**Kick-off: six-axis collaborative arm with gripper, for the catalogue**

Technical schools, university labs and small workshops ask us for a robot arm that they can teach with in the morning and load a machine with in the afternoon. People stand beside it. We will sell it complete: six-axis arm, two-finger gripper, close-fitting soft cover and mounting plate. Plan for 5,000 a year.

**What it must do**
- Carry 5 kg at the tool face, gripper included, at 850 mm from the base axis with the tool pointing down. Users will leave it holding a load outstretched for hours.
- Turn each joint at 150°/s or more. The base and the last wrist axis need at least 300° either way.
- Repeat within ±0.1 mm.
- Open the gripper to 85 mm and grip with 200 N.
- Measure contact forces at the tool up to 40 N.
- Hold arm and workpiece when the power fails.

**Where it goes**
- Bench plate no larger than 300 mm square, on benches with M8 threads at the corners of a 200 mm square. The arm must also fit our pedestals: four M8 on a 132 mm circle, with two 8 mm dowels on the same circle.
- Complete mass at most 30 kg, so that two people can lift it.
- Coolant mist and dust: IP54. The cover must come off for washing.
- Existing control box and pendant: 48 V, 570 W at most, RS-485.
- Tool face to ISO 9409-1-50-4-M6, with an eight-pole M8 socket beside it.
- A dealer must be able to change a joint with hand tools, without soldering.

**Money and means**
Works cost: 7,000 euros. We have CNC machining, cylindrical grinding, presses and an assembly hall. Regular suppliers cover foundry work, forging, plastics, rubber, powder metal, extrusions, textiles, springs, heat treatment, coating, electronics, motors and gearing.

## Design

**The arm at full stretch**

Loads will be held outstretched for hours, so I size the joints on continuous torque. Two main links of 425 and 392.2 mm and a wrist offset of 99.7 mm put the tool axis 927 mm from the base axis with the tool down. That leaves room beyond 850 mm.

With both links in one plane, the tubes would meet when the elbow folds, and work close to the base would be lost. I set the upper arm 137.8 mm beside the base axis and step the forearm back by 130.8 mm. The tubes then pass with 54.8 mm between their faces. The wrist steps back into the upper arm's plane, so the elbow still cannot fold completely.

Motors in the base with belts would lighten the arm, but belts through three wrist axes spoil both the full turns and a quick joint change. Each joint is therefore a closed module. The cost aim decides how many kinds: two sizes, each used three times, instead of six tailored ones.

At 850 mm, tool down, I estimate 97 N·m at the shoulder. The worst pose has the fingers reaching outward. My mass estimates are 8.1 kg at 0.21 m, 2.9 at 0.66, 1.4 at 0.82, 1.7 at 0.87, the gripper's 0.9 at 1.0 and 4.1 kg held at 1.09 m. Times 9.81, that is about 114 N·m. The first wrist axis then sees about 13.4 N·m.

A planetary gear with only one arc minute of play moves the tool 0.25 mm at 850 mm, which rules it out. I take hollow strain wave units of 101:1, whose crossed rollers also carry the arm. At 80 % efficiency the large motor gives 1.44 × 101 × 0.8 = 116 N·m continuously and about 150 at peak; the gear allows 140 on average and 204 repeated. The small motor gives 14.5 and 29 N·m; its gear allows 14 and 36. Both sizes are nearly used up in the worst pose. Larger ones would add mass at every joint, so I keep these for now. Both sums must be redone with weighed parts, and a size that then falls short must grow. At 180°/s the motors run at 3,030 rpm.

The links are drawn aluminium tubes, 82 and 70 mm across, bonded over forged ends. A weld would soften the 6061-T6 beside it. The elbow's peak of 150 N·m bends the tubes with 11 and 17 MPa. The smaller bond, 65 mm across and 20 mm long, sees 150,000 / (π × 32.5² × 20) = 2.3 MPa. A joint's brake can load them with up to 202 N·m as it catches, which adds about a third to these stresses. The tubes yield at about 275 MPa; how the bond ages under lasting load, heat and coolant must be tested.

Every seam is a collar over a spigot with radial countersunk screws: ten M4, or eight M3 at the wrist. Axial flange screws would need a wider rim.

**Stopping when the power goes**

A rigid latch on the motor shaft would throw the arm's momentum into the gear. I clamp a three-lobed steel star between friction washers, and a sprung pin drops into its path when its solenoid loses current. The large star slips at 2 × 0.3 × 200 N × 13.5 mm = 1.6 N·m. The load asks 114 / 101 × 0.8 = 0.9. Driven back through the gear, 1.6 N·m is 202 N·m, about the gear's repeated limit of 204 and well below the 369 that it bears for a moment.

At full speed a gap passes the small brake's pin in 5.4 ms. I estimate 4.2 ms for the pin to drop, without friction or the coil's decay, so this goes on the test list. A joint can sag 120° / 101 = 1.2° before a lobe arrives.

**Wires that bear a full turn**

Slip rings cost money and wear. The wires run down the middle instead, in a tube that turns with the output and keeps them off the fast shaft. They are held on both sides of each joint. A full turn twists them by 2,830° per metre over the large joints' 127 mm, and by 3,790° over the wrists' 95 mm. I expect thin, fine-stranded PTFE wire to bear that, but it must be tested. There are no hard stops; software must count the turns. No hoses are needed.

The arm's cable enters through a gland in the foot and leaves by a channel in the plate, or down through a pedestal. Each joint has its own drive board, one encoder on the motor shaft and one on the output. The bus and 48 V pass from board to board.

Against mist, every turning seam has a PTFE slide ring under a rubber ring whose lip runs on the housing, and every lid has a foam gasket.

**One worm for two fingers**

Two finger motors would need synchronising. One upright worm between two bronze sectors drives both cranks. Its 1.25 N·m × 49 × 0.45 gives 27.6 N·m, half to each finger. On the 57.15 mm links that is at least 240 N at the pads, and 310 N with the fingers wide open. The links form a parallelogram, so the pads stay parallel until something touches near the palm.

The worm's lead angle is 4.7°, and the efficiency that I assume implies a friction angle of 5.6°. The grip therefore holds without current, though not by much. Grease or vibration could use that up and drop the workpiece, so the gear motor needs a spring-applied brake: 27.6 / 49 = 0.56 N·m at the worm holds even without friction. Its room must come from the hollow coupling, since a gripper 10 mm longer would add 5 × 9.81 × 0.01 = 0.5 N·m to the first wrist axis's 13.4 of 14. We cannot grind threads, so the worm is case-hardened and polished.

**Making 5,000**

That volume means 15,000 large and 15,000 small housings a year, 5,000 of the small ones with a longer port, enough for die casting in A380. It asks for 1.5° of draft and about 0.4 mm of stock where seats are bored. The foot and the elbow piece come once per arm, so they are gravity die-cast in A356. Lids are moulded, brake stars and spacers blanked, pin guides sintered. Shafts, carriers and flanges are turned. The finger links are milled, and the fingertips are cut from an extruded profile.

The base plate is 12 mm steel. Aluminium would save about 3.6 kg, but the mass limit doesn't need it and steel is cheaper. The cover is sewn stretch fabric.

Gears, motors, bearings, encoders, solenoids and the force sensor are bought.

**Building and repairing**

Each joint is built, wired and tested on the bench. The arm then grows upward from the foot: joint in, pin aligned, radial screws, rings. Plugs and lids follow, then the sleeve, the gripper and the sleeve's cuff. To change a joint, the dealer takes off gripper and sleeve, opens the lids, unplugs the wires and cuts their ties, moves the rings aside and undoes the seams.

**Against the memo**

- 5 kg at 850 mm: met by calculation, 97 of 116 N·m, with reach to 927 mm. In the worst pose the shoulder needs 114 and the wrist 13.4 of 14 N·m; a long hot hold is to be tested. The gripper leaves 4.1 kg for the workpiece.
- 150°/s: designed for 180°/s, to be tested under load. The large motor's maker must first show its torque at that speed on 48 V.
- 300° either way: met by the joints, 360°, but missed by the sewn sleeve: at the last wrist its cloth would shift π × 76 × 300 / 360 = 199 mm round a cuff 37 mm long. It must be divided at each turning joint, with hems that slide over each other. The wires' life, and how the sleeve then takes such a turn, are to be tested.
- ±0.1 mm: to be tested.
- Gripper: 85 mm met; 200 N met by calculation, 240 N at the motor's peak torque and an assumed efficiency, so to be measured.
- 40 N contact force: missed with a full load. The sensor's range is 50 N, and 5 kg already takes 49. It must read at least 49 + 40 = 89 N, with a torque range to match, and may resolve less finely.
- Holding without power: met by calculation for the arm, after up to 1.2° of sag at each joint. For the workpiece, the worm alone has too little margin. Pin timing and the worm's hold under vibration are to be tested.
- IP54: to be tested for the arm, where the lid screws have no seals of their own and need sealing washers. Missed for the gripper, whose palm is open where the cranks leave it. Each crank needs a rubber boot there, and the finger link on it must be cut back to make room. The gripper, whose screws have no seals either and need them, is then to be tested over its full stroke.
- 570 W: at full speed one large motor takes 1.44 × 317 = 457 W before losses at its continuous torque, and 1.9 × 317 = 602 W at its peak, so the controller must limit the power. To be tested. 48 V and RS-485: met, wired to every joint's board.
- Plate: met, 250 mm square. Bench, pedestal, tool face and socket patterns: met, with holes for M8 on a 200 mm square, four for M8 and two for 8 mm dowels on 132 mm, four M6 on 50 mm, and eight poles in M8.
- 30 kg: met, 26.1 kg without the outside cable.
- Washable cover: removable, once the gripper is off.
- Joint change without soldering: met by the plugs, though at the base joint the arm's cable must be threaded anew. The time is to be tested.
- People beside it: not shown. Force and pressure on a person must be limited and measured to ISO/TS 15066, also at the fingers and where the 54.8 mm between the tubes can trap a hand.
- 7,000 euros: not costed; suppliers' prices must settle it before release. Two joint sizes, the die castings and the steel plate serve it.

The model that follows still lacks the gripper's brake, the divided sleeve, the larger sensor, the boots and the screws' seals. We won't release the arm until all five are in.

design.py (build123d, millimetres) builds the pieces and their assembly, and ends with product, the parts list, where each made piece names the folder of its shop programs. Its other words: bodies: what moves as one, the first standing still; joins: how the copies of a body hold; joints: a tree, each at 0 in the pose drawn; stops: copies that meet at the end of a range; loops: pins that close a linkage; couples: gears, screws, belts and cables; followers: pushed along until they touch; springs: their two ends; order: each copy with the way it comes from, and how far; show: about six seconds of the product at work; stands: false if it is held, hung or bolted down; mounted: what a wall, door or bench holds; slings: cloth or cord fast to two bodies; yearly: how many are made in a year; spec: the ratings, loads, sizes and flows of such a product; drives: what moves each axis; tools: tool points with their payload; harnesses: wires and cables with their ends, holds and runs, cut to length; tolerances: datums, sizes and fits that matter, by piece. Part 1 of 4:

FILE: design.py
"""Six-axis collaborative arm (5 kg, 850 mm) in a stretch sleeve, on a steel plate, with an 85 mm two-finger gripper."""
from collections import namedtuple
from functools import cache
from itertools import accumulate
from math import acos, asin, atan2, cos, degrees, dist, exp, hypot, pi, radians, sin, sqrt, tan

from build123d import *


# ---------------------------------------------------------------- axes
SHOULDER_HEIGHT = 162.5
SHOULDER_OFFSET = 137.8
UPPER_ARM = 425
ELBOW_OFFSET = 130.8
FOREARM = 392.2
WRIST_1_OFFSET = 126.3
WRIST_2_OFFSET = 99.7
TOOL_OFFSET = 99.6
POSE = (38.5, 127.2, -70.9, 159, -103, -161)
GEAR_RATIO = 101

# ---------------------------------------------------------------- joint modules
# A module's z runs from its output (-) to its lid (+), and its side port points along +x.
SEAM_GAP = 0.5
FLANGE_LIP = 1.5
FIT, SEAM_FIT = 0.02, 0.04  # play of a pilot and of a seam's spigot, on the radius
CLOSE_FIT = 0.004  # play of the seats of the shaft's bearings and their carrier, on the radius
GEAR_PLAY = 0.1  # on the radius; the gear is centred on the shaft within it, and it covers 0.02 of milling, 0.05 between set-ups and 0.02 of fits
PRESS, BEARING_PRESS, LIGHT_PRESS = 0.015, 0.005, 0.003  # interference of a press fit, a k5 and a j5 journal, on the radius
LEAD = 0.5  # lead-in chamfers
DRAFT = 1.5
STOCK = 0.4  # left on the die casting where it is bored
GEAR_SEAT = -29
CARRIER_T = 3
CARRIER_PILOT, CARRIER_LIP = 2, 2
BOARD_T = 1.6
BOARD_POST = 15
PLATE_POST = 8
TALL_POST, SHORT_POST = 15, 5  # under the lid's screws
COVER_T = 1
GASKET_T = 2  # closed-cell foam
GASKET_GAP = 1.35
LID_WALL = 2
SLIDE_RING_T = 0.8
BAND_T = 2
RING_GRIP, RING_SPLIT = 0.03, 1  # a slide ring springs shut on its collar by so much on the radius, and is split so wide
BAND_GRIP = 0.8
FLAT_RING_T, BEAD_W, BEAD_H = 1.7, 0.9, 1.3  # of a turning seam's black ring, and of its bead, which grips the collar behind the slide ring
LAND_DEPTH, LAND_W, BAND_END_PLAY = 1.5, 2.4, 0.4  # the machined step on a housing's mouth on which that ring's lip runs
LIP_ROOT, LIP_TIP, LIP_GRIP, SKIRT_T = 1, 0.3, 1, 0.8  # the lip is stretched onto the land by its grip, on the radius
CLIP_T, CLIP_W, CLIP_GROOVE, CLIP_DEPTH, CLIP_LAND = 0.65, 1.4, 0.7, 0.4, 1.3  # the two spiral rings that fix the rear bearing
PRELOAD_T = 1  # the wave washer under the front bearing, as fitted
BARREL_STOCK = 0.27  # at the barrel's mouth; the draft makes it 0.45 or more on the stator's seat
WINDING_GAP = 1.2  # under the stator's end turns
SHIM_T = 1  # spacers and friction washers of the brake
SHAFT_FLAT = 0.7  # depth of the two flats that drive the spacers
STAR_T = 2
STAR_LOBES = 3
WAVE_T = 1.5
LOCK_T, LOCK_TRIM, LOCK_HOLE = 2.8, 0.8, 2  # the lock ring, its free travel each way, and the holes for its pin spanner
STAR_REACH = 2  # of a lobe past the pin's centre
BRAKE_PIN_D, BRAKE_PIN_L, BRAKE_TIP, BRAKE_STROKE = 5, 10, 4.9, 2.5  # the tip's height above the carrier when it is drawn
PIN_GUIDE = (5, 11.5)  # the pin's bore, above the carrier
PIN_GUIDE_FOOT, PIN_GUIDE_HALF, PIN_GUIDE_NOSE = (2.8, 9.6), 11.8, 5
SOLENOID_SCREW, GUIDE_DOWEL = (6.2, 8.5), (6.2, 3.2)  # outward from the pin, and to each side
SOLENOID_HALF, SOLENOID_FOOT_T, SOLENOID_TOP = 5.5, 1.5, 33
BRAKE_SPRING = (15.6, 19)  # its two seats above the carrier
ENCODER_T, ENCODER_LAP, READER_GAP = 2, 0.8, 1.5  # the gap is from the board, on which a reader stands 1 high
HUB_T, HUB_WALL, HUB_SCREW_Z, HUB_SCREW_ANGLE, HUB_FLAT = 5.2, 3, 3.5, 205, 0.3  # of the output encoder
STEADY_FLANGE, FLANGE_DISH = 0.8, 3
MOUNT_SIDE, MOUNT_T, TIE_POST_T = 8, 3.2, 9  # of the cable ties' flat and raised mounts
BUSH_HEAD = 5  # of the bush that holds the wires in the tool end
KEY_D, KEY_L, KEY_IN, KEY_DOWN = 3, 6, 3.5, 3  # alignment pin of a seam
SINK = 0.25  # countersunk heads lie so far under a collar's face
LID_FLOOR, LID_RECESS = 2, 6.2

# ISO 261 pitch, ISO 273 clearance hole, head diameters of ISO 4762 and ISO 10642, and the key of ISO 4762
Metric = namedtuple("Metric", "pitch clear head sunk key")
METRIC = {2.5: Metric(0.45, 2.9, 4.5, 5.6, 2), 3: Metric(0.5, 3.4, 5.5, 6.72, 2.5), 4: Metric(0.7, 4.5, 7, 8.96, 3),
          5: Metric(0.8, 5.5, 8.5, 11.2, 4), 6: Metric(1, 6.6, 10, 13.44, 5), 8: Metric(1.25, 9, 13, 17.92, 6)}

# A seam is a collar over a spigot, with a ring of radial screws under a black band.
Seam = namedtuple("Seam", "outer collar seat length count screw screw_length")
LARGE_SEAM = Seam(57.5, 55.8, 52.5, 11, 10, 4, 10)  # radial screws
ELBOW_SEAM = Seam(44, 42.3, 39, 11, 10, 4, 10)  # radial screws
SMALL_SEAM = Seam(37.5, 35.8, 33, 8.5, 8, 3, 8)  # radial screws

# The pins of the plugs between the boards: Nano-Fit counts along its two rows, JST PHD across them
ARM_PINS = (*3 * ["+48V"], "BUS_A", "PE", *3 * ["GND"], "BUS_B", "PE")
WRIST_PINS = (*3 * ["+48V", "GND"], "BUS_A", "BUS_B", "PE", "PE")
TOOL_PINS = WRIST_PINS[2:]
FUSED_PINS = tuple(net.replace("+48V", "+48V_FUSED") for net in TOOL_PINS)


class Large:
    """Base, shoulder and elbow: size 25 gear, 76 mm motor."""
    name, seam = "Large", LARGE_SEAM
    radius, bore, mouth = 58, 55, -59
    rim_z, rim_tilt = 41, 18
    top_z, top_tilt, top_r, top_round = 61, 10, 56, 6
    gear_r, ring_r, gear_top = 31.75, 44, -51
    gear_bolt_r, gear_bolts, gear_screw_length = 51, 8, 30
    flange_bolt_r, flange_screw_length = 38, 12
    wall_top, front_bearing_z = -25, -23
    bearing, steady = (25, 37, 7), (15, 21, 4)  # 6805 on the shaft, F6702 on the guide tube
    seal, nose_seal = (25, 32, 4), (20, 26, 4)  # on the shaft, at the two sides of the gear's grease
    stator_r, rotor_r, stack, end_turns = 38, 22.5, (-14, 8), 4
    barrel_r, barrel_top, relief_r = 41.5, 17, 37.3  # under the stack the barrel is milled 1.1 clear of the end turns
    shaft_end_r, shaft_bore_r, rotor_seat_r, wave = 11, 9, 14, (-52, -40)
    guide_r, guide_bore_r, bundle = 8, 6, 4.4  # the guide tube, and across the ten wires in it
    shim_r, brake_r, lock_r, encoder_seat_r = 16, 28, 16, 10.25
    encoder_r, reader_r, pole = 17, 13.5, 1.5  # two tracks of 32 and 31 pole pairs
    mount_angle, mount_z, tie_post = -14, 41, (45, 19, -10)  # where the wires are tied: on the wall, and on the cover plate (angle, radius, heading)
    post_r, post_angles, lid_posts = 47, (45, 135, 225, 315), (TALL_POST, SHORT_POST, SHORT_POST, TALL_POST)
    board_r, flat_r, flats, motor_angle, brake_angle = 51, 44, (0,), 11, 270
    plugs = {"shaft": (0, 25, -12), "port": (0, 38.5, -12.5), "motor": (0, 32, 11), "brake": (270, 35, 15)}  # angle, radius, offset
    shaft_pins, port_pins, wire = ARM_PINS, ARM_PINS, "AWG22"
    bays = ([(38, -27, 3), (18, -22, 3), (18, 14, 8)], [(36, 0, 12)], [(36, 0, 12)], [(17, 0, 12)])  # of the cover plate, before each post: radius, offset, rounding
    window, window_z, boss_in, rib = (32, 44), 12, 47, 2


class Small:
    """The three wrists: size 14 gear, 50 mm motor."""
    name, seam = "Small", SMALL_SEAM
    radius, bore, mouth = 38, 35, -50
    rim_z, rim_tilt = 24, 22
    top_z, top_tilt, top_r, top_round = 54, 0, 34, 6.5
    gear_r, ring_r, gear_top = 17.75, 26, -43
    gear_bolt_r, gear_bolts, gear_screw_length = 32, 6, 20
    flange_bolt_r, flange_screw_length = 22, 10
    wall_top, front_bearing_z = -26, -24
    bearing, steady = (17, 26, 5), (10, 15, 4)  # 6803 on the shaft, F6700 on the guide tube
    seal, nose_seal = (17, 23, 3), (14, 20, 3)  # on the shaft, at the two sides of the gear's grease
    stator_r, rotor_r, stack, end_turns = 25, 14.5, (-17, -4), 4
    barrel_r, barrel_top, relief_r = 27.5, 4, None  # under the stack the barrel is cast 1 clear of the end turns
    shaft_end_r, shaft_bore_r, rotor_seat_r, wave = 7.5, 5.75, 10, (-45, -38)
    guide_r, guide_bore_r, bundle = 5.25, 3.5, 3  # the guide tube, and across the eight wires in it
    shim_r, brake_r, lock_r, encoder_seat_r = 11, 22, 12, 6.75
    encoder_r, reader_r, pole = 14.5, 11.25, 1.28  # two tracks of 32 and 31 pole pairs
    mount_angle, mount_z, tie_post = -18, 31, (180, 15, 110)  # where the wires are tied: on the wall, and on the cover plate (angle, radius, heading)
    post_r, post_angles, lid_posts = 29, (60, 180, 300), (TALL_POST,) * 3
    board_r, flat_r, flats, motor_angle, brake_angle = 33, 27, (0, 120), 127, 240
    plugs = {"shaft": (120, 20, -6.5), "port": (0, 20.5, 0), "motor": (120, 19, 8.5), "brake": (240, 25.5, 12)}  # angle, radius, offset
    shaft_pins, port_pins, wire = FUSED_PINS, WRIST_PINS, "AWG26"
    bays = 3 * [[(10, 0, 12)]]  # of the cover plate, before each post: radius, offset, rounding
    window, window_z, boss_in, rib = (22, 34), 9, 26.5, 0


for size in (Large, Small):
    size.deck = size.barrel_top + CARRIER_T
    size.board_z = size.deck + BOARD_POST
    size.board_angle = size.plugs["motor"][0]
    size.cover_z = size.board_z + BOARD_T + PLATE_POST
    size.stack_z = size.deck + 0.4
    size.lock_z = size.stack_z + 4 * SHIM_T + STAR_T + WAVE_T
    size.encoder_z = size.board_z - READER_GAP - ENCODER_T
    size.shaft_top = size.encoder_z + ENCODER_T - ENCODER_LAP
    size.rear_bearing_top = size.deck - CARRIER_LIP
    size.rear_bearing_z = size.rear_bearing_top - size.bearing[2]
    size.washer_z = size.front_bearing_z - PRELOAD_T
    size.winding_floor = size.stack[0] - size.end_turns - WINDING_GAP
    size.flange_back = size.mouth - SEAM_GAP - size.seam.length
    size.nose_seal_top = size.mouth - 1 + LEAD + size.nose_seal[2]
    size.guide_seat_r = size.steady[0] / 2
    size.steady_z = size.cover_z - STEADY_FLANGE


# ---------------------------------------------------------------- plate, foot, tubes, elbow
PLATE_SIDE, PLATE_T, PLATE_CORNER, PLATE_PITCH = 250, 12, 15, 200
PLATE_HOLE, PLATE_CHANNEL = 50, 14  # the arm's cable leaves to the rear under the sleeve's hem, or down through a pedestal
FOOT_R, FOOT_SKIRT, FOOT_NECK, FOOT_LUG = 75.5, 8, 4, 14
FOOT_BOLT_R, FOOT_SCALLOP = 66, 14
SPARE_BOLT_R, WASHER_T, SPRING_WASHER_T = 85, 1.6, 2
PLATE_SCREW = 25  # reaches into the bench
FOOT_ROOM_R, FOOT_WEB, FOOT_NOTCH = 53, (66, 71), 13
GLAND_THREAD, GLAND_HEIGHT, ARM_CABLE_D = 20, 20, 8.5
EARTH_SEAT, EARTH_WASHER_T, EARTH_LUG_T = (-36, 0, FOOT_WEB[1]), 0.5, 0.8  # the earth screw on the foot's web
FOOT_TOP = SHOULDER_HEIGHT + Large.mouth - SEAM_GAP
LARGE_PORT = SHOULDER_OFFSET + Large.mouth - SEAM_GAP
LONG_PORT = WRIST_1_OFFSET + Small.mouth - SEAM_GAP
SHORT_PORT = WRIST_2_OFFSET + Small.mouth - SEAM_GAP
ELBOW_FACE = ELBOW_OFFSET + Large.mouth - SEAM_GAP
ELBOW_PORT, ELBOW_BULGE = 72, 2
ELBOW_PIVOT = (ELBOW_PORT - ELBOW_SEAM.length - 2, ELBOW_FACE - LARGE_SEAM.length - 2)
ELBOW_WALL = 4
ELBOW_RUN_OUT = 2  # its two seats are bored so far past the spigots, out into the cast room
UPPER_TUBE_R, FORE_TUBE_R = 41, 35
UPPER_TUBE_BORE, FORE_TUBE_BORE = 38, 32.5
FLARE_LAND, FLARE_ROUND = 2, 15
FLARE_RUN = 7  # from the flare's foot to the joint with its tube
SPIGOT_WALL, FLARE_INSIDE = 6, 14
TUBE_LAP, LAP_WALL, BOND_LINE = 20, 2.5, 0.1

# ---------------------------------------------------------------- tool end (z = 0 is the tool face, ISO 9409-1-50-4-M6)
TOOL_BACK = -(TOOL_OFFSET + Small.mouth - SEAM_GAP)
FACE_R, FACE_STEP, FACE_T = 31.5, 6.5, 12
FACE_RECESS_R, FACE_RECESS, FACE_BOLT_R, FACE_DOWEL, FACE_SINK = 15.75, 6, 25, 6, 8.5
FACE_THREAD, FACE_SEAL_Z = 8.5, -9
FACE_CORD, FACE_GROOVE_R, FACE_GROOVE_W = 2, 30.35, 2.65  # for an O-ring 60 x 2
SENSOR_R, SENSOR_T, SENSOR_BOLT_R, SENSOR_PILOT_R = 32, 8, 21, 12
BULKHEAD, LEDGE_Z, LEDGE_R, TOOL_BOARD_R, TOOL_BOARD_BOLT_R = -23, -27, 25, 32, 28.5
RELIEF_R, RELIEF_W, RELIEF_DEPTH, RELIEF_SPAN = 27.5, 10, 0.8, 58  # the ledge is milled down between the board's screws, clear of its tracks and vias
RELIEF_ANGLES = (0, 90, 180, 270)
SOCKET_Z, SOCKET_ANGLE = -33.5, -90
SOCKET_SPOT_D, SOCKET_SPOT = 12, 0.6  # the flat seat of its nut
TOOL_NETS = ("TOOL_A", "TOOL_B", "IN_1", "IN_0", "+24V", "OUT_1", "OUT_0", "GND")  # pins 1 to 8 of the socket
PLUG_R, PLUG_REACH, PLUG_END = 5, 58, -16

# ---------------------------------------------------------------- gripper
# Coupling and base are built along the tool's z; palm and fingers in their own plane, with y along the tool.
GRIPPER_R, COUPLING_TOP, BASE_TOP, BASE_ROUND = 37.5, 9, 41, 2.5
BASE_MOUTH_R, BASE_LEDGE, BASE_ROOM_R, BASE_FLOOR = 35, 16.6, 27.5, 34.5
MOTOR_R, MOTOR_BACK, MOTOR_FACE = 21.5, 17.5, 38
HALL_NETS = ("+3V3", "GND", "HALL_1", "HALL_2", "HALL_3")
COUPLING_ROOM_R, COUPLING_FLOOR = 26.5, 7  # room for the board's plugs
COUPLING_SEAT = 3  # under its screws' heads
COUPLING_FIT = 0.04  # play of its register on the tool flange, on the radius, so that register and dowel go in together
CABLE_D, CABLE_Z = 3.6, 13.2
GRIPPER_BOLT_R, GRIPPER_BOLT_ANGLE, GRIPPER_BOLT_SEAT = 31, 66, 36
MOTOR_BOLT, PALM_BOLT, GRIPPER_BOARD_BOLT = (12.5, 7), (23.5, 7), 30.5
GRIPPER_BOARD_R, GRIPPER_BOARD_HALF = 34.3, 22
PALM_TOP, PALM_HALF, PALM_COVER_T, POCKET_HALF = 94.5, 14, 2.5, 6.7
PALM_PAD = (26, 22, 3)
PALM_BEVEL, LINK_BEVEL, TIP_BEVEL, STOP_RECESS_D = 1.2, 0.8, 0.7, 4.5
COVER_SCREWS = ((31, 47.5), (18, 90.5))
INNER_PIVOT, CRANK_PIVOT = (12.7, 69.5), (30.6, 63)
LINK, CRANK, CRANK_OPEN, STROKE = 57.15, 31.7, -4.5, 85
PAD_IN, PAD_T, TIP_BASE, TIP_END, TIP_HALF = 6, 1, 8.5, 46, 11
EYE_HALF, FORK_HALF, LINK_HALF, CHEEK_HALF = 6.5, 6.6, 13.5, 17.8
PIN_D, BUSH_D, STOP_D, CRANK_EDGE, HUB_R = 5, 6, 3, 4.5, 8.5
STOP_BACK = 9
SHORT_BUSH, LONG_BUSH = 5, 12
WORM_MODULE, SECTOR_TEETH, SECTOR_W, SECTOR_SPAN, SECTOR_PIN_R = 1, 49, 7, 31.2, 5.5
SECTOR_PIN_HOLE = STOP_D - 0.02  # drilled and reamed through crank and sector together
WORM_HALF, WORM_TOP, WORM_FOOT, BACKLASH = 8, 16, -23.5, 0.1
SPRING_WIRE, SPRING_R, SPRING_LEG, SPRING_COILS, SPRING_PITCH = 0.8, 3.6, 8, 7, 0.85
BACK_WALL = 4.9  # from the outer link's pivots to the floor of its slots
CURL = 37  # with the fingers nearly shut; when they are open, the distal link's tail meets the outer link's back after 14

LEAN_OPEN = degrees(asin((STROKE / 2 + PAD_IN - INNER_PIVOT[0]) / LINK))
CRANK_SWING = LEAN_OPEN - degrees(asin((PAD_IN - INNER_PIVOT[0]) / LINK))
SECTOR_R = WORM_MODULE * SECTOR_TEETH / 2
WORM_R = CRANK_PIVOT[0] - SECTOR_R
WORM_LEAD_ANGLE = degrees(atan2(WORM_MODULE, 2 * WORM_R))
QUARTER_TOOTH = 90 / SECTOR_TEETH
HEEL = (CRANK_PIVOT[0] - INNER_PIVOT[0], CRANK_PIVOT[1] - INNER_PIVOT[1])


def polar(r, angle, *z):
    return (r * cos(radians(angle)), r * sin(radians(angle)), *z)


# ---------------------------------------------------------------- where the links stand
FOOT = Pos(0, 0, PLATE_SCREW - WASHER_T - SPRING_WASHER_T)
PLATE = FOOT * Pos(0, 0, -PLATE_T)
BASE = FOOT * Pos(0, 0, SHOULDER_HEIGHT) * Rot(0, 0, POSE[0])
SHOULDER = BASE * Pos(SHOULDER_OFFSET, 0, 0) * Rot(0, 90, 0) * Rot(0, 0, POSE[1])
ELBOW = SHOULDER * Pos(UPPER_ARM, 0, 0) * Rot(0, 0, 180)
BEND = ELBOW * Pos(0, 0, -ELBOW_OFFSET) * Rot(0, 0, POSE[2])
WRIST_1 = BEND * Pos(FOREARM, 0, 0) * Rot(0, 180, 0)
WRIST_2 = WRIST_1 * Rot(0, 0, POSE[3]) * Pos(0, 0, -WRIST_1_OFFSET) * Rot(0, -90, 0)
WRIST_3 = WRIST_2 * Rot(0, 0, POSE[4]) * Pos(0, 0, -WRIST_2_OFFSET) * Rot(0, -90, 0)
TOOL = WRIST_3 * Rot(0, 0, POSE[5]) * Pos(0, 0, -TOOL_OFFSET) * Rot(180, 0, 0)
PALM = TOOL * Rot(0, 0, 180) * Rot(90, 0, 0)

KNUCKLE = Vector(CRANK_PIVOT) + polar(CRANK, CRANK_OPEN)
TIP_PIVOT = Vector(INNER_PIVOT) + polar(LINK, 90 - LEAN_OPEN)
HEEL_PIVOT = TIP_PIVOT + HEEL
OUTER_LINK = (HEEL_PIVOT - KNUCKLE).length
OUTER_LEAN = degrees(asin((HEEL_PIVOT - KNUCKLE).X / OUTER_LINK))
STOP = Vector(-STOP_BACK, CRANK_EDGE + STOP_D / 2).rotate(Axis.Z, CRANK_OPEN + OUTER_LEAN)

# ---------------------------------------------------------------- sketches and holes
UP, DOWN = (0, 0, 1), (0, 0, -1)
ON_FLOOR = (Align.CENTER, Align.CENTER, Align.MIN)
SLOPE = tan(radians(DRAFT))
# The half section of a turned piece: outside and inside as corners (r, z), both from the bottom up.
Turned = namedtuple("Turned", "outside inside")
# depth is that of the full diameter; kind: drill, tap, ream or flat (a counterbore).
Hole = namedtuple("Hole", "at along d depth kind sink pitch", defaults=("drill", 0, 0))


def contour(corners, closed=True):
    """Corners (x, y), (x, y, radius) or (x, y, -chamfer) as a chain of (x, y, r): r is the arc that ends there, positive if it turns left."""
    chain = []
    for k, (x, y, *size) in enumerate(corners):
        if not size or not size[0] or not closed and k in (0, len(corners) - 1):
            chain.append((x, y, 0))
            continue
        here = Vector(x, y)
        back, on = ((Vector(corners[(k + step) % len(corners)][:2]) - here).normalized() for step in (-1, 1))
        reach = -size[0] if size[0] < 0 else size[0] / tan(acos(back.dot(on)) / 2)
        a, b = here + back * reach, here + on * reach
        chain += [(a.X, a.Y, 0), (b.X, b.Y, max(size[0], 0) * (1 if on.cross(back).Z > 0 else -1))]
    return [p for k, p in enumerate(chain) if dist(p[:2], chain[k - 1][:2]) > 1e-6 or k == 0 and not closed]


def outline(corners, plane=Plane.XY):
    chain = contour(corners)
    with BuildSketch(plane) as sketch:
        with BuildLine():
            for a, b in zip(chain, chain[1:] + chain[:1]):
                RadiusArc(a[:2], b[:2], -b[2]) if b[2] else Line(a[:2], b[:2])
        make_face()
    return sketch.sketch


def half_section(shape):
    return outline([*shape.outside, *shape.inside[::-1]], Plane.XZ)


def core_section(wall):
    """The half section of what lies between the axis and a wall."""
    return outline([(0, wall[0][1]), *wall, (0, wall[-1][1])], Plane.XZ)


def plain_ring(inner, outer, low, high):
    return Turned([(outer, low), (outer, high)], [(inner, low), (inner, high)])


def both_sides(corners):
    return [*corners, *((-x, *rest) for x, *rest in corners[::-1])]


def four(x, y, *z):
    return [(sx * x, sy * y, *z) for sx, sy in ((1, 1), (-1, 1), (-1, -1), (1, -1))]


def circle(r, count, z, start=0.5):
    """Places on a bolt circle; start is in steps."""
    return [polar(r, (k + start) * 360 / count, z) for k in range(count)]


def tapped(places, along, d, depth, pitch=None):
    return [Hole(at, along, d, depth, "tap", 0, pitch or METRIC[d].pitch) for at in places]


def drilled(places, along, d, depth, kind="drill", sink=0):
    return [Hole(at, along, d, depth, kind, sink) for at in places]


def pilot(hole):
    """Diameter and full depth of the drill that goes first."""
    if hole.kind == "tap":
        return round(hole.d - hole.pitch + 0.001, 1 if hole.d > 3 else 2), hole.depth + 2 * hole.pitch
    return (round(hole.d - (0.2 if hole.d < 13 else 0.5), 1), hole.depth + 0.6) if hole.kind == "ream" else (hole.d, hole.depth)


def bores(holes):
    """What a list of holes takes away."""
    cuts = []
    for hole in holes:
        (d, deep), r = pilot(hole), hole.d / 2
        wall = [(hole.sink / 2, 0), (r, hole.sink / 2 - r)] if hole.sink else [(r, 0)]
        wall += [(r, hole.depth), (d / 2, hole.depth), (d / 2, deep), (0, deep + (0 if hole.kind == "flat" else d / 2 * tan(radians(20))))]
        with BuildPart() as cut:
            revolve(outline([(0, 0), *wall], Plane.XZ), Axis.Z)
        cuts.append(Plane(hole.at, z_dir=hole.along) * cut.part)
    return cuts


def turned(shape, holes=()):
    with BuildPart() as piece:
        revolve(half_section(shape), Axis.Z)
        if holes:
            add(bores(holes), mode=Mode.SUBTRACT)
    return piece.part


def ring(inner, outer, height):
    return turned(plain_ring(inner, outer, 0, height))


def point(place, *p):
    return tuple((place * Pos(*p)).position)


def way(place, *v):
    return tuple((place * Pos(*v)).position - place.position)


def seam_screws(seam):
    """Where a seam's screws stand. A seam's origin is the collar's end, and its z points out of the collar."""
    return [Rot(0, 0, (k + 0.5) * 360 / seam.count) * Pos(seam.collar - SINK, 0, 0.35 - seam.length / 2) * Rot(0, 90, 0) for k in range(seam.count)]


def collar_holes(seam, place):
    size, wall = METRIC[seam.screw], seam.collar - seam.seat
    return [Hole(point(place * at, 0, 0, SINK), way(place * at, *DOWN), size.clear, wall + 0.5, "drill", size.sunk + 2 * SINK) for at in seam_screws(seam)]


def spigot_holes(seam, place):
    wall = seam.collar - SINK - seam.seat
    threads = [tapped([point(place * at, 0, 0, -wall)], way(place * at, *DOWN), seam.screw, seam.screw_length - wall + 1.2)[0] for at in seam_screws(seam)]
    return threads + drilled([point(place, seam.seat, 0, -KEY_DOWN)], way(place, -1, 0, 0), KEY_D - 0.02, KEY_IN, "ream")


def key_notch(seam, place):
    """The slot in a collar's end that takes the alignment pin."""
    with BuildPart() as notch:
        with Locations(place * Pos(seam.collar - 1.5, 0, 0)):
            Box(6, KEY_D + 0.1, 2 * KEY_DOWN + KEY_D + 1)
    return notch.part


def collar_bore(seam, place, run_out=SEAM_GAP):
    """The machined seat and end face of a cast collar."""
    with BuildPart() as bore:
        revolve(core_section([(seam.seat, -seam.length - run_out), (seam.seat, 0, -LEAD), (seam.outer, 0), (seam.outer, 3)]), Axis.Z)
    return place * bore.part


# ---------------------------------------------------------------- joint housing
def port_seam(port):
    return Pos(port, 0, 0) * Rot(0, 90, 0) * Rot(0, 0, 180)


def rim_plane(s, lift=0.0):
    return Plane(Pos(0, 0, s.rim_z) * Rot(0, -s.rim_tilt, 0)).offset(lift)


@cache
def housing_skin(s, port):
    with BuildPart() as skin:
        revolve(outline([(0, 0), (0, s.seam.outer), (port - s.seam.length, s.seam.outer), (port - s.seam.length + 0.05, s.seam.collar), (port + STOCK, s.seam.collar), (port + STOCK, 0)],
                        Plane.XZ), Axis.X)
        with Locations(Pos(0, 0, s.mouth - STOCK) * Rot(0, 0, 180)):
            Cylinder(s.radius, 3 * s.radius, align=ON_FLOOR)
        split(bisect_by=rim_plane(s), keep=Keep.BOTTOM)
    return skin.part


@cache
def gear_room(s):
    low, high = s.mouth - STOCK, GEAR_SEAT - STOCK
    seal, top = s.seal[1] / 2 - STOCK, s.front_bearing_z + STOCK
    with BuildPart() as room:
        revolve(core_section([(s.bore - STOCK, low), (s.bore - STOCK - (high - low) * SLOPE, high, 1), (seal, high), (seal - (top - high) * 2 * SLOPE, top)]), Axis.Z)
    return room.part


def web(angle, inner, outer, width, top, bottom):
    """A drafted boss or rib that runs outward from inner, and rises from the front wall to top."""
    grow = (top - bottom) * SLOPE
    with BuildPart() as rib:
        loft([outline([(inner - g, -width / 2 - g, width / 2 + g - 0.2), (outer, -width / 2 - g), (outer, width / 2 + g), (inner - g, width / 2 + g, width / 2 + g - 0.2)], Plane.XY.offset(z))
              for z, g in ((bottom, grow), (top, 0))], ruled=True)
    return Rot(0, 0, angle) * rib.part


def wall_r(s, z):
    """The drafted wall of the motor's room."""
    return s.bore - (s.rim_z + s.radius * tan(radians(s.rim_tilt)) - z) * SLOPE


def gear_thread(s):
    return s.gear_top + s.gear_screw_length - GEAR_SEAT + 1.2


@cache
def motor_room(s):
    seat, hub_top, top, high = s.bearing[1] / 2, s.front_bearing_z + s.bearing[2], s.barrel_top + STOCK, s.rim_z + s.radius * tan(radians(s.rim_tilt))
    stator = lambda z: s.stator_r - BARREL_STOCK - (top - z) * SLOPE
    with BuildPart() as room:
        revolve(outline([(0, top), (s.barrel_r, top), (s.barrel_r + (top - s.wall_top) * SLOPE, s.wall_top, 1), (wall_r(s, s.wall_top), s.wall_top, 1), (s.bore, high), (0, high)], Plane.XZ), Axis.Z)
        angles, floor = [(k + 0.5) * 360 / s.gear_bolts for k in range(s.gear_bolts)], s.wall_top - 1
        add([web(a, s.boss_in, s.radius, 2 * s.seam.screw, GEAR_SEAT + gear_thread(s) + 3.5, floor) for a in angles], mode=Mode.SUBTRACT)
        add([web(a, s.barrel_r - 4, s.radius, 6, top, floor) for a in s.post_angles], mode=Mode.SUBTRACT)
        if s.rib:
            add([web(a, s.barrel_r - 2, s.radius, s.rib, s.barrel_top - 4, floor) for a in angles], mode=Mode.SUBTRACT)
        revolve(core_section([(seat - STOCK - 0.4, s.front_bearing_z + STOCK), (seat - STOCK, hub_top), (seat + 2.5, hub_top), (seat + 3, s.wall_top, 1),
                              (stator(s.wall_top), s.wall_top, 1), (stator(top), top)]), Axis.Z)
        with Locations(Rot(0, 0, s.motor_angle) * Pos(s.stator_r + 1.5, 0, top + 1) * Rot(-90, 0, 0)):
            Wedge(8, 11, 8, 0.4, 0.4, 7.6, 7.6, align=(Align.CENTER, Align.MIN, Align.CENTER))  # way for the motor's leads
        split(bisect_by=rim_plane(s), keep=Keep.BOTTOM)
    return room.part


@cache
def port_room(s, port):
    end, r = port + STOCK, s.seam.seat - STOCK
    with BuildPart() as room:
        revolve(outline([(0, 0), (0, r - end * SLOPE), (end, r), (end, 0)], Plane.XZ), Axis.X)
        Cylinder(s.radius - 1, 3 * s.radius, rotation=(0, 0, 180), mode=Mode.SUBTRACT)
        with BuildSketch(Plane.YZ.offset(s.radius)):
            with Locations((0, s.window_z)):
                RectangleRounded(*s.window, 8)
        extrude(amount=-9, taper=2 * DRAFT)
    return room.part


def housing_holes(s):
    return (tapped(circle(s.gear_bolt_r, s.gear_bolts, GEAR_SEAT), UP, s.seam.screw, gear_thread(s))
            + tapped([polar(s.post_r, a, s.barrel_top) for a in s.post_angles], DOWN, 3, 6))


def housing(s, port):
    with BuildPart() as piece:
        add(housing_skin(s, port))
        for room in (gear_room(s), motor_room(s), port_room(s, port)):
            add(room, mode=Mode.SUBTRACT)
        hub_top, seat, land = s.front_bearing_z + s.bearing[2], s.bearing[1] / 2, s.radius - LAND_DEPTH
        revolve(core_section([(s.radius + 1, s.mouth - 1), (s.radius + 1, s.mouth), (s.bore + GEAR_PLAY, s.mouth, -LEAD), (s.bore + GEAR_PLAY, GEAR_SEAT), (s.seal[1] / 2, GEAR_SEAT, -LEAD),
                              (s.seal[1] / 2, s.washer_z), (seat + CLOSE_FIT, s.washer_z), (seat + CLOSE_FIT, hub_top - LEAD), (seat + 2 * LEAD, hub_top + LEAD),
                              (seat + 2 * LEAD, s.stack[0]), (s.stator_r, s.stack[0]), (s.stator_r, s.barrel_top, -LEAD), (s.board_r + 0.5, s.barrel_top),
                              (s.board_r + 0.5, s.barrel_top + 1)]), Axis.Z, mode=Mode.SUBTRACT)
        if s.relief_r:
            revolve(half_section(plain_ring(s.rotor_r + 2, s.relief_r, s.winding_floor, s.stack[1])), Axis.Z, mode=Mode.SUBTRACT)
        revolve(outline([(land - 0.8, s.mouth - 0.5), (land, s.mouth + 0.3), (land, s.mouth + LAND_W), (land + 4, s.mouth + LAND_W), (land + 4, s.mouth - 0.5)], Plane.XZ), Axis.Z, mode=Mode.SUBTRACT)
        add(collar_bore(s.seam, port_seam(port)), mode=Mode.SUBTRACT)
        add([key_notch(s.seam, port_seam(port)), *bores(housing_holes(s) + collar_holes(s.seam, port_seam(port)))], mode=Mode.SUBTRACT)
    return piece.part


# ---------------------------------------------------------------- lid
def slanted_circle(z, tilt, r):
    """A circle round the module's axis, as a slanted plane cuts it."""
    with BuildSketch(Plane(Pos(0, 0, z) * Rot(0, -tilt, 0))) as sketch:
        Ellipse(r / cos(radians(tilt)), r)
    return sketch.sketch


def lid_seats(s):
    return [polar(s.post_r, a, s.cover_z + COVER_T + post) for a, post in zip(s.post_angles, s.lid_posts)]


def lid_recesses(s, wall):
    """The screws' recesses, which open toward the rim; with a wall, the bosses round them."""
    cuts = []
    for angle, (_, _, z) in zip(s.post_angles, lid_seats(s)):
        with BuildPart() as cut:
            with BuildSketch(Plane.XY.offset(z + LID_FLOOR - wall)):
                with Locations(Rot(0, 0, angle) * Pos(s.post_r + 8, 0)):
                    SlotCenterToCenter(16, LID_RECESS + 2 * wall)
            extrude(amount=20, taper=-DRAFT)
        cuts.append(cut.part)
    return cuts


@cache
def lid_body(s, wall=0):
    """The lid's outer body, or with a wall the room under it."""
    rim = s.rim_z + GASKET_GAP / cos(radians(s.rim_tilt))
    rows = [(rim - 1.5, s.radius - 1.4), (rim + 3, s.radius - wall)] if wall else [(rim, s.radius + 0.9), (rim + 2, s.radius + 0.7), (rim + 2.5, s.radius)]
    with BuildPart() as body:
        loft([*(slanted_circle(z, s.rim_tilt, r) for z, r in rows), slanted_circle(s.top_z - wall, s.top_tilt, s.top_r - wall)], ruled=True)
        fillet(body.faces().filter_by(GeomType.PLANE).sort_by(Axis.Z)[-1].edges(), s.top_round - wall)
        add(lid_recesses(s, wall), mode=Mode.SUBTRACT)
    return body.part


def lid_holes(s):
    return drilled(lid_seats(s), UP, METRIC[3].clear, LID_FLOOR, "flat")


def lid(s):
    with BuildPart() as piece:
        add(lid_body(s))
        add(lid_body(s, LID_WALL), mode=Mode.SUBTRACT)
        add(bores(lid_holes(s)), mode=Mode.SUBTRACT)
    return piece.part


def gasket_radii(s):
    return s.radius + 0.6, s.bore + 0.2


def lid_gasket(s):
    with BuildPart() as piece:
        with BuildSketch():
            for r, mode in zip(gasket_radii(s), (Mode.ADD, Mode.SUBTRACT)):
                Ellipse(r / cos(radians(s.rim_tilt)), r, mode=mode)
        extrude(amount=GASKET_T)
    return piece.part


# ---------------------------------------------------------------- made parts of a joint
def flange_shape(s):
    back, lip, face, dish, bore = s.flange_back, s.mouth - SEAM_GAP, s.mouth - 1, s.flange_bolt_r - 2 * s.seam.screw, s.guide_seat_r
    return Turned([(s.seam.seat - SEAM_FIT - LEAD, back), (s.seam.seat - SEAM_FIT, back + LEAD), (s.seam.seat - SEAM_FIT, lip), (s.bore - 0.3, lip), (s.bore - 0.3, lip + FLANGE_LIP)],
                  [(dish, back), (dish - FLANGE_DISH, back + FLANGE_DISH), (bore, back + FLANGE_DISH, -LEAD), (bore, face, -LEAD), (s.ring_r, face),
                   (s.ring_r, lip + FLANGE_LIP - LEAD), (s.ring_r + LEAD, lip + FLANGE_LIP)])


def flange_seat(s):
    return s.flange_back + s.seam.screw + 0.5


def flange_holes(s):
    places, size = circle(s.flange_bolt_r, s.seam.count, s.flange_back, 0), METRIC[s.seam.screw]
    return (drilled(places, UP, size.clear, s.seam.length) + drilled(places, UP, size.head + 0.5, flange_seat(s) - s.flange_back, "flat")
            + spigot_holes(s.seam, Pos(0, 0, s.mouth - SEAM_GAP)))


def shaft_shape(s, stock=0):
    """stock is left on the seats that are ground."""
    journal, front, top, wave_seat = s.bearing[0] / 2 + BEARING_PRESS + stock, s.front_bearing_z + s.bearing[2], s.shaft_top, s.shaft_end_r + PRESS + stock
    nose, spigot = s.nose_seal[0] / 2 + stock, s.encoder_seat_r - FIT
    return Turned([(nose - stock - 0.3, s.mouth), (nose, s.mouth + 2 * LEAD), (nose, s.wave[0]),
                   (wave_seat - 0.3, s.wave[0]), (wave_seat, s.wave[0] + LEAD), (wave_seat, s.wave[1]), (journal, s.wave[1], -LEAD), (journal, front),
                   (s.rotor_seat_r - FIT, front), (s.rotor_seat_r + 1, front + 1), (s.rotor_seat_r + 1, s.stack[0]), (s.rotor_seat_r - FIT, s.stack[0]),
                   (s.rotor_seat_r - FIT, s.rear_bearing_z, -0.3), (journal, s.rear_bearing_z), (journal, s.stack_z, -0.3), (s.shaft_end_r, s.stack_z),
                   (s.shaft_end_r, s.encoder_z - LEAD), (spigot, s.encoder_z - 0.1), (spigot, top - 0.2), (spigot - 0.2, top)],
                  [(s.shaft_bore_r + 0.3, s.mouth), (s.shaft_bore_r, s.mouth + 0.3), (s.shaft_bore_r, top - 0.1), (s.shaft_bore_r + 0.1, top)])


def shaft(s):
    with BuildPart() as piece:
        revolve(half_section(shaft_shape(s)), Axis.Z)
        revolve(half_section(plain_ring(s.bearing[0] / 2 - CLIP_DEPTH, s.rotor_seat_r, s.rear_bearing_top, s.rear_bearing_top + CLIP_GROOVE)), Axis.Z, mode=Mode.SUBTRACT)
        with Locations((0, 0, s.stack_z)):
            with PolarLocations(s.shaft_end_r - SHAFT_FLAT, 2):
                Box(2, s.shaft_end_r, BOARD_POST, align=(Align.MIN, Align.CENTER, Align.MIN), mode=Mode.SUBTRACT)
    return piece.part


def spacer_hole(s):
    """Radius and half width of the hole that sits on the shaft's flats."""
    return s.shaft_end_r + 0.08, s.shaft_end_r - SHAFT_FLAT + 0.08


def brake_spacer(s):
    r, half = spacer_hole(s)
    with BuildSketch() as hole:
        Circle(r)
        Rectangle(2 * half, 3 * r, mode=Mode.INTERSECT)
    with BuildPart() as piece:
        Cylinder(s.shim_r, SHIM_T, align=ON_FLOOR)
        extrude(hole.sketch, SHIM_T, mode=Mode.SUBTRACT)
    return piece.part


def carrier_shape(s):
    """It holds the fixed bearing, between its lip and a spiral ring: the gear's thrust (120 N on a large joint, either way) moves the shaft by 0.1 at most."""
    seat, pilot_z, low = s.bearing[1] / 2 + CLOSE_FIT, s.barrel_top - CARRIER_PILOT, s.rear_bearing_z - CLIP_GROOVE - CLIP_LAND
    return Turned([(seat + 2.5, low), (seat + 2.5, pilot_z), (s.stator_r - CLOSE_FIT, pilot_z, -LEAD), (s.stator_r - CLOSE_FIT, s.barrel_top), (s.board_r, s.barrel_top), (s.board_r, s.deck)],
                  [(seat + 0.3, low), (seat, low + 0.3), (seat, s.rear_bearing_top), (seat - 2, s.rear_bearing_top), (seat - 2, s.deck)])


def solenoid_place(s):
    return Rot(0, 0, s.brake_angle) * Pos(s.brake_r, 0, s.deck)


def flanking(x, y, z):
    return [(x, side * y, z) for side in (1, -1)]


def carrier_holes(s):
    screws, dowels = ([point(solenoid_place(s), *p) for p in flanking(*spot, 0)] for spot in (SOLENOID_SCREW, GUIDE_DOWEL))
    thick = CARRIER_T + CARRIER_PILOT * (s.brake_r + GUIDE_DOWEL[0] < s.stator_r)
    return (drilled([polar(s.post_r, a, s.deck) for a in s.post_angles], DOWN, METRIC[3].clear, CARRIER_T + 0.3) + tapped(screws, DOWN, 3, thick + 1)
            + drilled(dowels, DOWN, KEY_D - 0.02, thick + 0.5, "ream"))


def carrier(s):
    with BuildPart() as piece:
        revolve(half_section(carrier_shape(s)), Axis.Z)
        with Locations((0, 0, s.rear_bearing_z - CLIP_GROOVE)):
            Cylinder(s.bearing[1] / 2 + CLIP_DEPTH, CLIP_GROOVE, align=ON_FLOOR, mode=Mode.SUBTRACT)
        with Locations([Rot(0, 0, a) * Pos(s.flat_r, 0, s.deck) for a in s.flats]):
            Box(20, 2 * s.board_r, 4 * CARRIER_T, align=(Align.MIN, Align.CENTER, Align.CENTER), mode=Mode.SUBTRACT)  # the wires pass here
        add(bores(carrier_holes(s)), mode=Mode.SUBTRACT)
    return piece.part


def pin_guide_corners():
    (inner, outer), half, nose = PIN_GUIDE_FOOT, PIN_GUIDE_HALF, PIN_GUIDE_NOSE
    side = [(-nose, nose, nose / 2), (inner - 4, nose, 2), (inner - 2, nose + 2, 1), (inner - 2, half, 1.5), (outer, half, 3.3)]
    return [*side, *((x, -y, r) for x, y, r in side[::-1])]


def pin_guide_holes():
    low, high = PIN_GUIDE
    return (drilled([(0, 0, high)], DOWN, BRAKE_PIN_D + 0.03, high - low + 0.5, "ream", BRAKE_PIN_D + 0.6)
            + drilled(flanking(*GUIDE_DOWEL, 0), UP, KEY_D + 0.02, 5.5, "ream", KEY_D + 0.6))


def pin_guide_blank():
    """It stands outside the star, and reaches over it to the pin."""
    with BuildPart() as piece:
        extrude(outline(pin_guide_corners()), PIN_GUIDE[1], UP)
        with Locations((PIN_GUIDE_FOOT[0], 0, 0)):
            Box(20, 4 * PIN_GUIDE_HALF, PIN_GUIDE[0], align=(Align.MAX, Align.CENTER, Align.MIN), mode=Mode.SUBTRACT)
        with Locations(flanking(*SOLENOID_SCREW, 0)):
            Cylinder(METRIC[3].clear / 2, PIN_GUIDE[1], align=ON_FLOOR, mode=Mode.SUBTRACT)
    return piece.part


def make_pin_guide():
    with BuildPart() as piece:
        add(pin_guide_blank())
        add(bores(pin_guide_holes()), mode=Mode.SUBTRACT)
    return piece.part


def star_corners(s):
    """A lobe's flanks are parallel where they meet the pin, so that they don't cam it outward."""
    half = [(s.brake_r + STAR_REACH, 1.8, 0.8), (s.brake_r - 3, 1.8, 6)]
    lobe = [*((x, -y, r) for x, y, r in half[::-1]), *half, (*polar(s.shim_r + 2, 180 / STAR_LOBES), s.shim_r)]
    return [(*point(Rot(0, 0, 360 * k / STAR_LOBES), x, y)[:2], r) for k in range(STAR_LOBES) for x, y, r in lobe]


def brake_star(s):
    with BuildPart() as piece:
        extrude(outline(star_corners(s)), STAR_T, UP)
        Cylinder(s.shaft_end_r + 0.1, STAR_T, align=ON_FLOOR, mode=Mode.SUBTRACT)
    return piece.part


def lock_ring_holes(s):
    return drilled(circle((s.shaft_end_r + s.lock_r) / 2, 2, LOCK_T), DOWN, LOCK_HOLE, LOCK_T + 0.3)


def lock_ring(s):
    return turned(plain_ring(s.shaft_end_r, s.lock_r, 0, LOCK_T), lock_ring_holes(s))


def output_encoder_z(s):
    return s.board_z + BOARD_T + READER_GAP


def guide_shape(s):
    """The tube is pressed into the flange with retaining compound; its other end carries the output encoder, and runs in a bearing in the cover plate."""
    low, high, step = s.flange_back + FLANGE_DISH, s.steady_z + s.steady[2] + 0.3, s.guide_r - s.guide_seat_r
    root, end, shoulder, neck = s.guide_seat_r + PRESS, s.guide_seat_r + LIGHT_PRESS, s.mouth - 1 - LEAD, s.board_z + BOARD_T
    return Turned([(root - 0.3, low), (root, low + 0.3), (root, shoulder + PRESS), (s.guide_r, shoulder + step), (s.guide_r, neck - step), (end, neck), (end, high - 0.3), (end - 0.3, high)],
                  [(s.guide_bore_r + 0.9, low), (s.guide_bore_r, low + 1.5, 3), (s.guide_bore_r, high - 1.5, 3), (s.guide_bore_r + 0.9, high)])


def guide_tube(s):
    with BuildPart() as piece:
        revolve(half_section(guide_shape(s)), Axis.Z)
        with Locations((s.guide_seat_r - HUB_FLAT, 0, output_encoder_z(s) + HUB_SCREW_Z)):
            Box(2, s.guide_r * 2, HUB_WALL, align=(Align.MIN, Align.CENTER, Align.CENTER), mode=Mode.SUBTRACT)  # flat for the hub's set screw
    return piece.part


def cover_corners(s):
    step, corners = 360 / len(s.post_angles), []
    for angle, bay in zip(s.post_angles, s.bays):
        corners += [(*point(Rot(0, 0, angle - step / 2), r, offset)[:2], rounding) for r, offset, rounding in bay]
        corners += [(*point(Rot(0, 0, angle), s.post_r + 4, side)[:2], 3) for side in (-3.5, 3.5)]
    return corners


def cover_holes(s):
    return drilled([polar(s.post_r, a, 0) for a in s.post_angles], UP, METRIC[3].clear, COVER_T) + drilled([(0, 0, 0)], UP, s.steady[1] + 0.01, COVER_T + 1, "ream")


def cover_plate(s):
    with BuildPart() as piece:
        extrude(outline(cover_corners(s)), COVER_T, UP)
        add(bores(cover_holes(s)), mode=Mode.SUBTRACT)
    return piece.part

def drive_board(s):
    with BuildPart() as piece:
        with BuildSketch():
            Circle(s.board_r)
            Circle(s.guide_r + 1, mode=Mode.SUBTRACT)
            with Locations([Rot(0, 0, a - s.board_angle) * Pos(s.flat_r, 0) for a in s.flats]):
                Rectangle(20, 2 * s.board_r, align=(Align.MIN, Align.CENTER), mode=Mode.SUBTRACT)
            with Locations(Rot(0, 0, s.brake_angle - s.board_angle) * Pos(s.brake_r - SOLENOID_HALF - 0.5, 0)):
                RectangleRounded(40, 2 * SOLENOID_HALF + 1.5, 1, align=(Align.MIN, Align.CENTER), mode=Mode.SUBTRACT)  # the solenoid stands here
            with Locations([polar(s.post_r, a - s.board_angle) for a in s.post_angles]):
                Circle(1.6, mode=Mode.SUBTRACT)
        extrude(amount=BOARD_T)
    return piece.part


def slide_ring_shape(seam):
    return plain_ring(seam.collar - RING_GRIP, seam.collar + SLIDE_RING_T, BEAD_W + 0.1 - seam.length, SEAM_GAP - 0.3)


def slide_ring(seam):
    """It covers a seam's screws, and is split, so that it opens over the collar without stretching."""
    with BuildPart() as piece:
        revolve(half_section(slide_ring_shape(seam)), Axis.Z)
        Box(2 * seam.outer, RING_SPLIT, 3 * seam.length, align=(Align.MAX, Align.CENTER, Align.CENTER), mode=Mode.SUBTRACT)
    return piece.part


def tube_ring_shape(seam):
    # Drawn as moulded; its seat stretches it
    return plain_ring(seam.collar - BAND_GRIP, seam.collar + BAND_T, 0.05 - seam.length, 0)


def flat_ring_shape(s):
    """It is shut in between the collar's shoulder and the housing's. Its bead closes the slide ring's split,
    and its lip closes round the housing's greased land, so that neither run-out nor end play lifts it."""
    bore, low = s.seam.collar - BAND_GRIP, 0.05 - s.seam.length  # drawn as moulded; its seats stretch it
    outer, high, tip = bore + BEAD_H + FLAT_RING_T, SEAM_GAP + LAND_W - BAND_END_PLAY, s.radius - LAND_DEPTH - LIP_GRIP
    return Turned([(outer, low), (outer, high)],
                  [(bore, low), (bore, low + BEAD_W), (bore + BEAD_H, low + BEAD_W), (bore + BEAD_H, -SKIRT_T), (outer - SKIRT_T, 0), (outer - SKIRT_T, high - LIP_ROOT),
                   (tip, high - (LIP_ROOT + LIP_TIP) / 2), (tip, high - (LIP_ROOT - LIP_TIP) / 2), (outer - SKIRT_T, high)])


# ---------------------------------------------------------------- bought parts of a joint
def gear_holes(s, z):
    return drilled(circle(s.gear_bolt_r, s.gear_bolts, z), UP, METRIC[s.seam.screw].clear, GEAR_SEAT - z)


def flexspline(s):
    r, flange = s.gear_r, GEAR_SEAT - 3
    return turned(Turned([(r, s.wave[0]), (r, GEAR_SEAT - 1.5), (s.ring_r, GEAR_SEAT - 1.5), (s.ring_r, flange), (s.bore - CLOSE_FIT, flange), (s.bore - CLOSE_FIT, GEAR_SEAT, -LEAD)],
                         [(r - 0.5, s.wave[0]), (r - 0.5, GEAR_SEAT - 1), (s.ring_r, GEAR_SEAT - 1), (s.ring_r, GEAR_SEAT)]), gear_holes(s, flange))


def rollers(s):
    """Height and half diagonal of the crossed rollers."""
    return (s.gear_top + GEAR_SEAT - 3) / 2 - 1, s.seam.screw - 0.5


def output_bearing(s):
    (z, half), r = rollers(s), s.ring_r + FIT
    return turned(Turned([(s.bore - CLOSE_FIT, s.gear_top, -0.2), (s.bore - CLOSE_FIT, GEAR_SEAT - 3)], [(r, s.gear_top), (r, z - half), (r - half, z), (r, z + half), (r, GEAR_SEAT - 3)]),
                  gear_holes(s, s.gear_top))


def ring_gear(s):
    (z, half), face, top, seat = rollers(s), s.mouth - 1, GEAR_SEAT - 4, s.nose_seal[1] / 2
    return turned(Turned([(s.ring_r, face, -LEAD), (s.ring_r, z - half), (s.ring_r - half, z), (s.ring_r, z + half), (s.ring_r, top)],
                         [(seat, face, -LEAD), (seat, s.nose_seal_top), (seat - 1, s.nose_seal_top), (seat - 1, s.wave[0] - 2), (s.gear_r + 0.05, s.wave[0] - 2), (s.gear_r + 0.05, top)]), ring_gear_holes(s))


def ring_gear_holes(s):
    return tapped(circle(s.flange_bolt_r, s.seam.count, s.mouth - 1, 0), UP, s.seam.screw, 7.5)


def wave_generator(s):
    (low, high), r = s.wave, s.gear_r - 0.55
    race = [(0.78 * r, 0), (0.78 * r, 1.5), (0.95 * r, 1.5), (0.95 * r, 0)]
    return turned(Turned([*((x, low + z) for x, z in race), (r, low), (r, high), *((x, high - z) for x, z in race[::-1])], [(s.shaft_end_r, low), (s.shaft_end_r, high, -LEAD)]))


def stator(s):
    (low, high), r, bore = s.stack, s.stator_r - FIT, s.rotor_r + 0.5
    with BuildPart() as piece:
        revolve(half_section(plain_ring(bore, r, low, high)), Axis.Z)
        with Locations((0, 0, (low + high) / 2)):
            with PolarLocations((bore + r) / 2, 18, s.motor_angle):
                Box(r - bore - 4, bore / 3, high - low + 2 * s.end_turns)  # coils
    return piece.part


def rotor(s):
    low, high = s.stack
    with BuildPart() as piece:
        revolve(half_section(Turned([(s.rotor_r, low), (s.rotor_r, high)], [(s.rotor_seat_r, low, -LEAD), (s.rotor_seat_r, high)])), Axis.Z)
        with PolarLocations(s.rotor_r, 16):
            Box(4, 0.8, 4 * (high - low), mode=Mode.SUBTRACT)  # gaps between the magnets
    return piece.part


def bearing_rings(bore, outside, width):
    split_r, pitch_r, ball_r = (bore + 0.32 * (outside - bore)) / 2, (bore + outside) / 4, (outside - bore) / 8
    with BuildPart() as inner:
        add(turned(Turned([(split_r, 0), (split_r, width)], [(bore / 2, 0, -0.3), (bore / 2, width, -0.3)])))
        with Locations((0, 0, width / 2)):
            Torus(pitch_r, ball_r + 0.1, mode=Mode.SUBTRACT)
    with BuildPart() as outer:
        add(turned(Turned([(outside / 2, 0, -0.3), (outside / 2, width, -0.3)], [(split_r + 0.2, 0), (split_r + 0.2, width)])))
        with Locations((0, 0, width / 2)):
            Torus(pitch_r, ball_r)
    return inner.part, outer.part


def flanged_outer_ring(bore, outside, width):
    with BuildPart() as piece:
        add(bearing_rings(bore, outside, width)[1])
        revolve(half_section(plain_ring(outside / 2 - 0.4, outside / 2 + 0.75, 0, STEADY_FLANGE)), Axis.Z)
    return piece.part


def shaft_seal(shaft_d, seat_d, width):
    lip, outside = shaft_d / 2, seat_d / 2 + 0.1
    return turned(Turned([(lip + 0.8, 0), (lip + 1.2, width - 1), (outside - 1, width - 1), (outside - 1, 0), (outside, 0), (outside, width, -0.3)],
                         [(lip, 0), (lip, 0.8), (lip + 0.5, width)]))


def motor_encoder(s):
    """A steel cup on the shaft's own spigot and end face, with the magnet's tracks on its top: setting the brake leaves its air gap alone."""
    floor, bore = ENCODER_T - ENCODER_LAP, s.shaft_bore_r + 0.1
    return turned(Turned([(s.encoder_r, 0), (s.encoder_r, ENCODER_T)], [(s.encoder_seat_r, 0, -0.2), (s.encoder_seat_r, floor), (bore, floor), (bore, ENCODER_T)]))


def preload_washer(s):
    return ring(s.seal[1] / 2, s.bearing[1] / 2 - 0.1, PRELOAD_T)


def shaft_clip(s):
    return ring(s.bearing[0] / 2 - CLIP_DEPTH, s.bearing[0] / 2 - CLIP_DEPTH + CLIP_W, CLIP_T)


def bore_clip(s):
    return ring(s.bearing[1] / 2 + CLIP_DEPTH - CLIP_W, s.bearing[1] / 2 + CLIP_DEPTH, CLIP_T)


def output_encoder_place(s):
    return Pos(0, 0, output_encoder_z(s)) * Rot(0, 0, HUB_SCREW_ANGLE)


def hub_screw(s):
    return Pos(s.guide_seat_r - HUB_FLAT + HUB_WALL, 0, HUB_SCREW_Z) * Rot(0, 90, 0)


def hub_holes(s):
    return tapped([(s.guide_seat_r + HUB_WALL, 0, HUB_SCREW_Z)], (-1, 0, 0), 2.5, HUB_WALL + 0.5)


def output_encoder(s):
    bore, hub = s.guide_seat_r + 0.01, s.guide_seat_r + HUB_WALL
    return turned(Turned([(s.encoder_r, 0), (s.encoder_r, ENCODER_T), (hub, ENCODER_T), (hub, HUB_T)], [(bore, 0, -0.3), (bore, HUB_T)]), hub_holes(s))


def make_solenoid():
    half, foot, mouth, leg, (_, outer) = SOLENOID_HALF, PIN_GUIDE[1], BRAKE_SPRING[1], 3.7, PIN_GUIDE_FOOT
    with BuildPart() as piece:
        extrude(outline([(-half, mouth), (leg, mouth), (leg, foot), (half, foot), (half, SOLENOID_TOP), (-half, SOLENOID_TOP)], Plane.XZ), half, both=True)
        extrude(outline([(leg, -PIN_GUIDE_HALF), (outer, -PIN_GUIDE_HALF, 3.3), (outer, PIN_GUIDE_HALF, 3.3), (leg, PIN_GUIDE_HALF)], Plane.XY.offset(foot)), SOLENOID_FOOT_T, UP)
        revolve(core_section([(2.6, mouth), (2.6, mouth + 8), (1.1, mouth + 8), (1.1, SOLENOID_TOP)]), Axis.Z, mode=Mode.SUBTRACT)
        add(bores(drilled(flanking(*SOLENOID_SCREW, foot), UP, METRIC[3].clear, SOLENOID_FOOT_T)), mode=Mode.SUBTRACT)
    return piece.part


def make_plunger():
    """Its stud is screwed into the brake pin; the knob on its tail ends the stroke, and lifts the pin by hand."""
    collar, (seat, mouth), knob = BRAKE_TIP + BRAKE_PIN_L, BRAKE_SPRING, SOLENOID_TOP + BRAKE_STROKE
    with BuildPart() as piece:
        revolve(core_section([(1.5, collar - 4, -0.3), (1.5, collar), (3.2, collar), (3.2, seat), (2.5, seat), (2.5, mouth + 8), (1, mouth + 8), (1, knob), (2, knob), (2, knob + 1)]), Axis.Z)
    return piece.part


def make_brake_pin():
    r = BRAKE_PIN_D / 2
    return turned(Turned([(r, 0, -0.3), (r, BRAKE_PIN_L, -0.2)], [(0, 0), (0, BRAKE_PIN_L - 5), (1.5, BRAKE_PIN_L - 5), (1.5, BRAKE_PIN_L)]))


def mount_place(s):
    """On the wall above the side port's window: z points at the module's axis, and x along the wires."""
    return Rot(0, 0, s.mount_angle) * Pos(sqrt(wall_r(s, s.mount_z) ** 2 - (MOUNT_SIDE / 2) ** 2), 0, s.mount_z) * Rot(0, DRAFT - 90, 0)


def tie_post_place(s):
    angle, r, heading = s.tie_post
    return Pos(polar(r, angle, s.cover_z + COVER_T)) * Rot(0, 0, heading)


def tie_mount(height):
    with BuildPart() as piece:
        Box(MOUNT_SIDE, MOUNT_SIDE, 1, align=ON_FLOOR)
        Box(MOUNT_SIDE, 3, height, align=ON_FLOOR)
        with Locations((0, 0, height - 1.6)):
            Box(3.5, 3, 1.2, mode=Mode.SUBTRACT)
    return piece.part


def make_wire_bush():
    """Only its head grips, so that the wires twist over the whole length of the guide tube."""
    r, grip = Small.guide_bore_r + 0.15, Small.bundle / 2
    return turned(Turned([(r + 1.5, -BUSH_HEAD), (r + 1.5, 0), (r, 0), (r, 5, -0.3)], [(grip, -BUSH_HEAD, -LEAD), (grip, -1.5), (grip + 0.9, 0), (grip + 0.9, 5)]))


# ---------------------------------------------------------------- standard parts
def screw(d, length, head="cap"):
    """ISO 4762 (cap), ISO 7380 (button) or ISO 10642 (sunk)."""
    size, r = METRIC[d], d / 2
    top, key, wall = {"cap": (d, size.key, [(r, 0), (size.head / 2, 0), (size.head / 2, d, -d / 10)]),
                      "button": (0.55 * d, size.key - 0.5, [(r, 0), (0.95 * d, 0), (0.95 * d, 0.15 * d), (0.75 * d, 0.42 * d), (0.45 * d, 0.55 * d)]),
                      "sunk": (0, size.key - 0.5, [(r, r - size.sunk / 2), (size.sunk / 2, 0)])}[head]
    with BuildPart() as piece:
        revolve(core_section([(r, -length, -0.12 * d), *wall]), Axis.Z)
        with BuildSketch(Plane.XY.offset(top)):
            RegularPolygon(key / 2, 6, major_radius=False)
        extrude(amount=-0.45 * d, mode=Mode.SUBTRACT)
    return piece.part


def dowel(d, length):
    with BuildPart() as piece:
        revolve(core_section([(d / 2, 0, -0.3), (d / 2, length, -0.3)]), Axis.Z)
    return piece.part


def set_screw(d, length):
    """ISO 4026."""
    with BuildPart() as piece:
        revolve(core_section([(d / 2, -length, -0.12 * d), (d / 2, 0)]), Axis.Z)
        with BuildSketch():
            RegularPolygon(d / 4, 6, major_radius=False)
        extrude(amount=-d / 2, mode=Mode.SUBTRACT)
    return piece.part


def bush(length):
    return turned(Turned([(BUSH_D / 2 + PRESS, 0, -0.2), (BUSH_D / 2 + PRESS, length, -0.2)], [(PIN_D / 2 + FIT, 0), (PIN_D / 2 + FIT, length)]))


def standoff_depth(height):
    return min(height - 1, 7)


def standoff(height, stud):
    with BuildPart() as piece:
        with BuildSketch():
            RegularPolygon(2.5, 6, major_radius=False)
        extrude(amount=height)
        revolve(core_section([(1.5, -stud, -0.3), (1.5, 0)]), Axis.Z)
        revolve(core_section([(1.5, height - standoff_depth(height)), (1.5, height)]), Axis.Z, mode=Mode.SUBTRACT)
    return piece.part
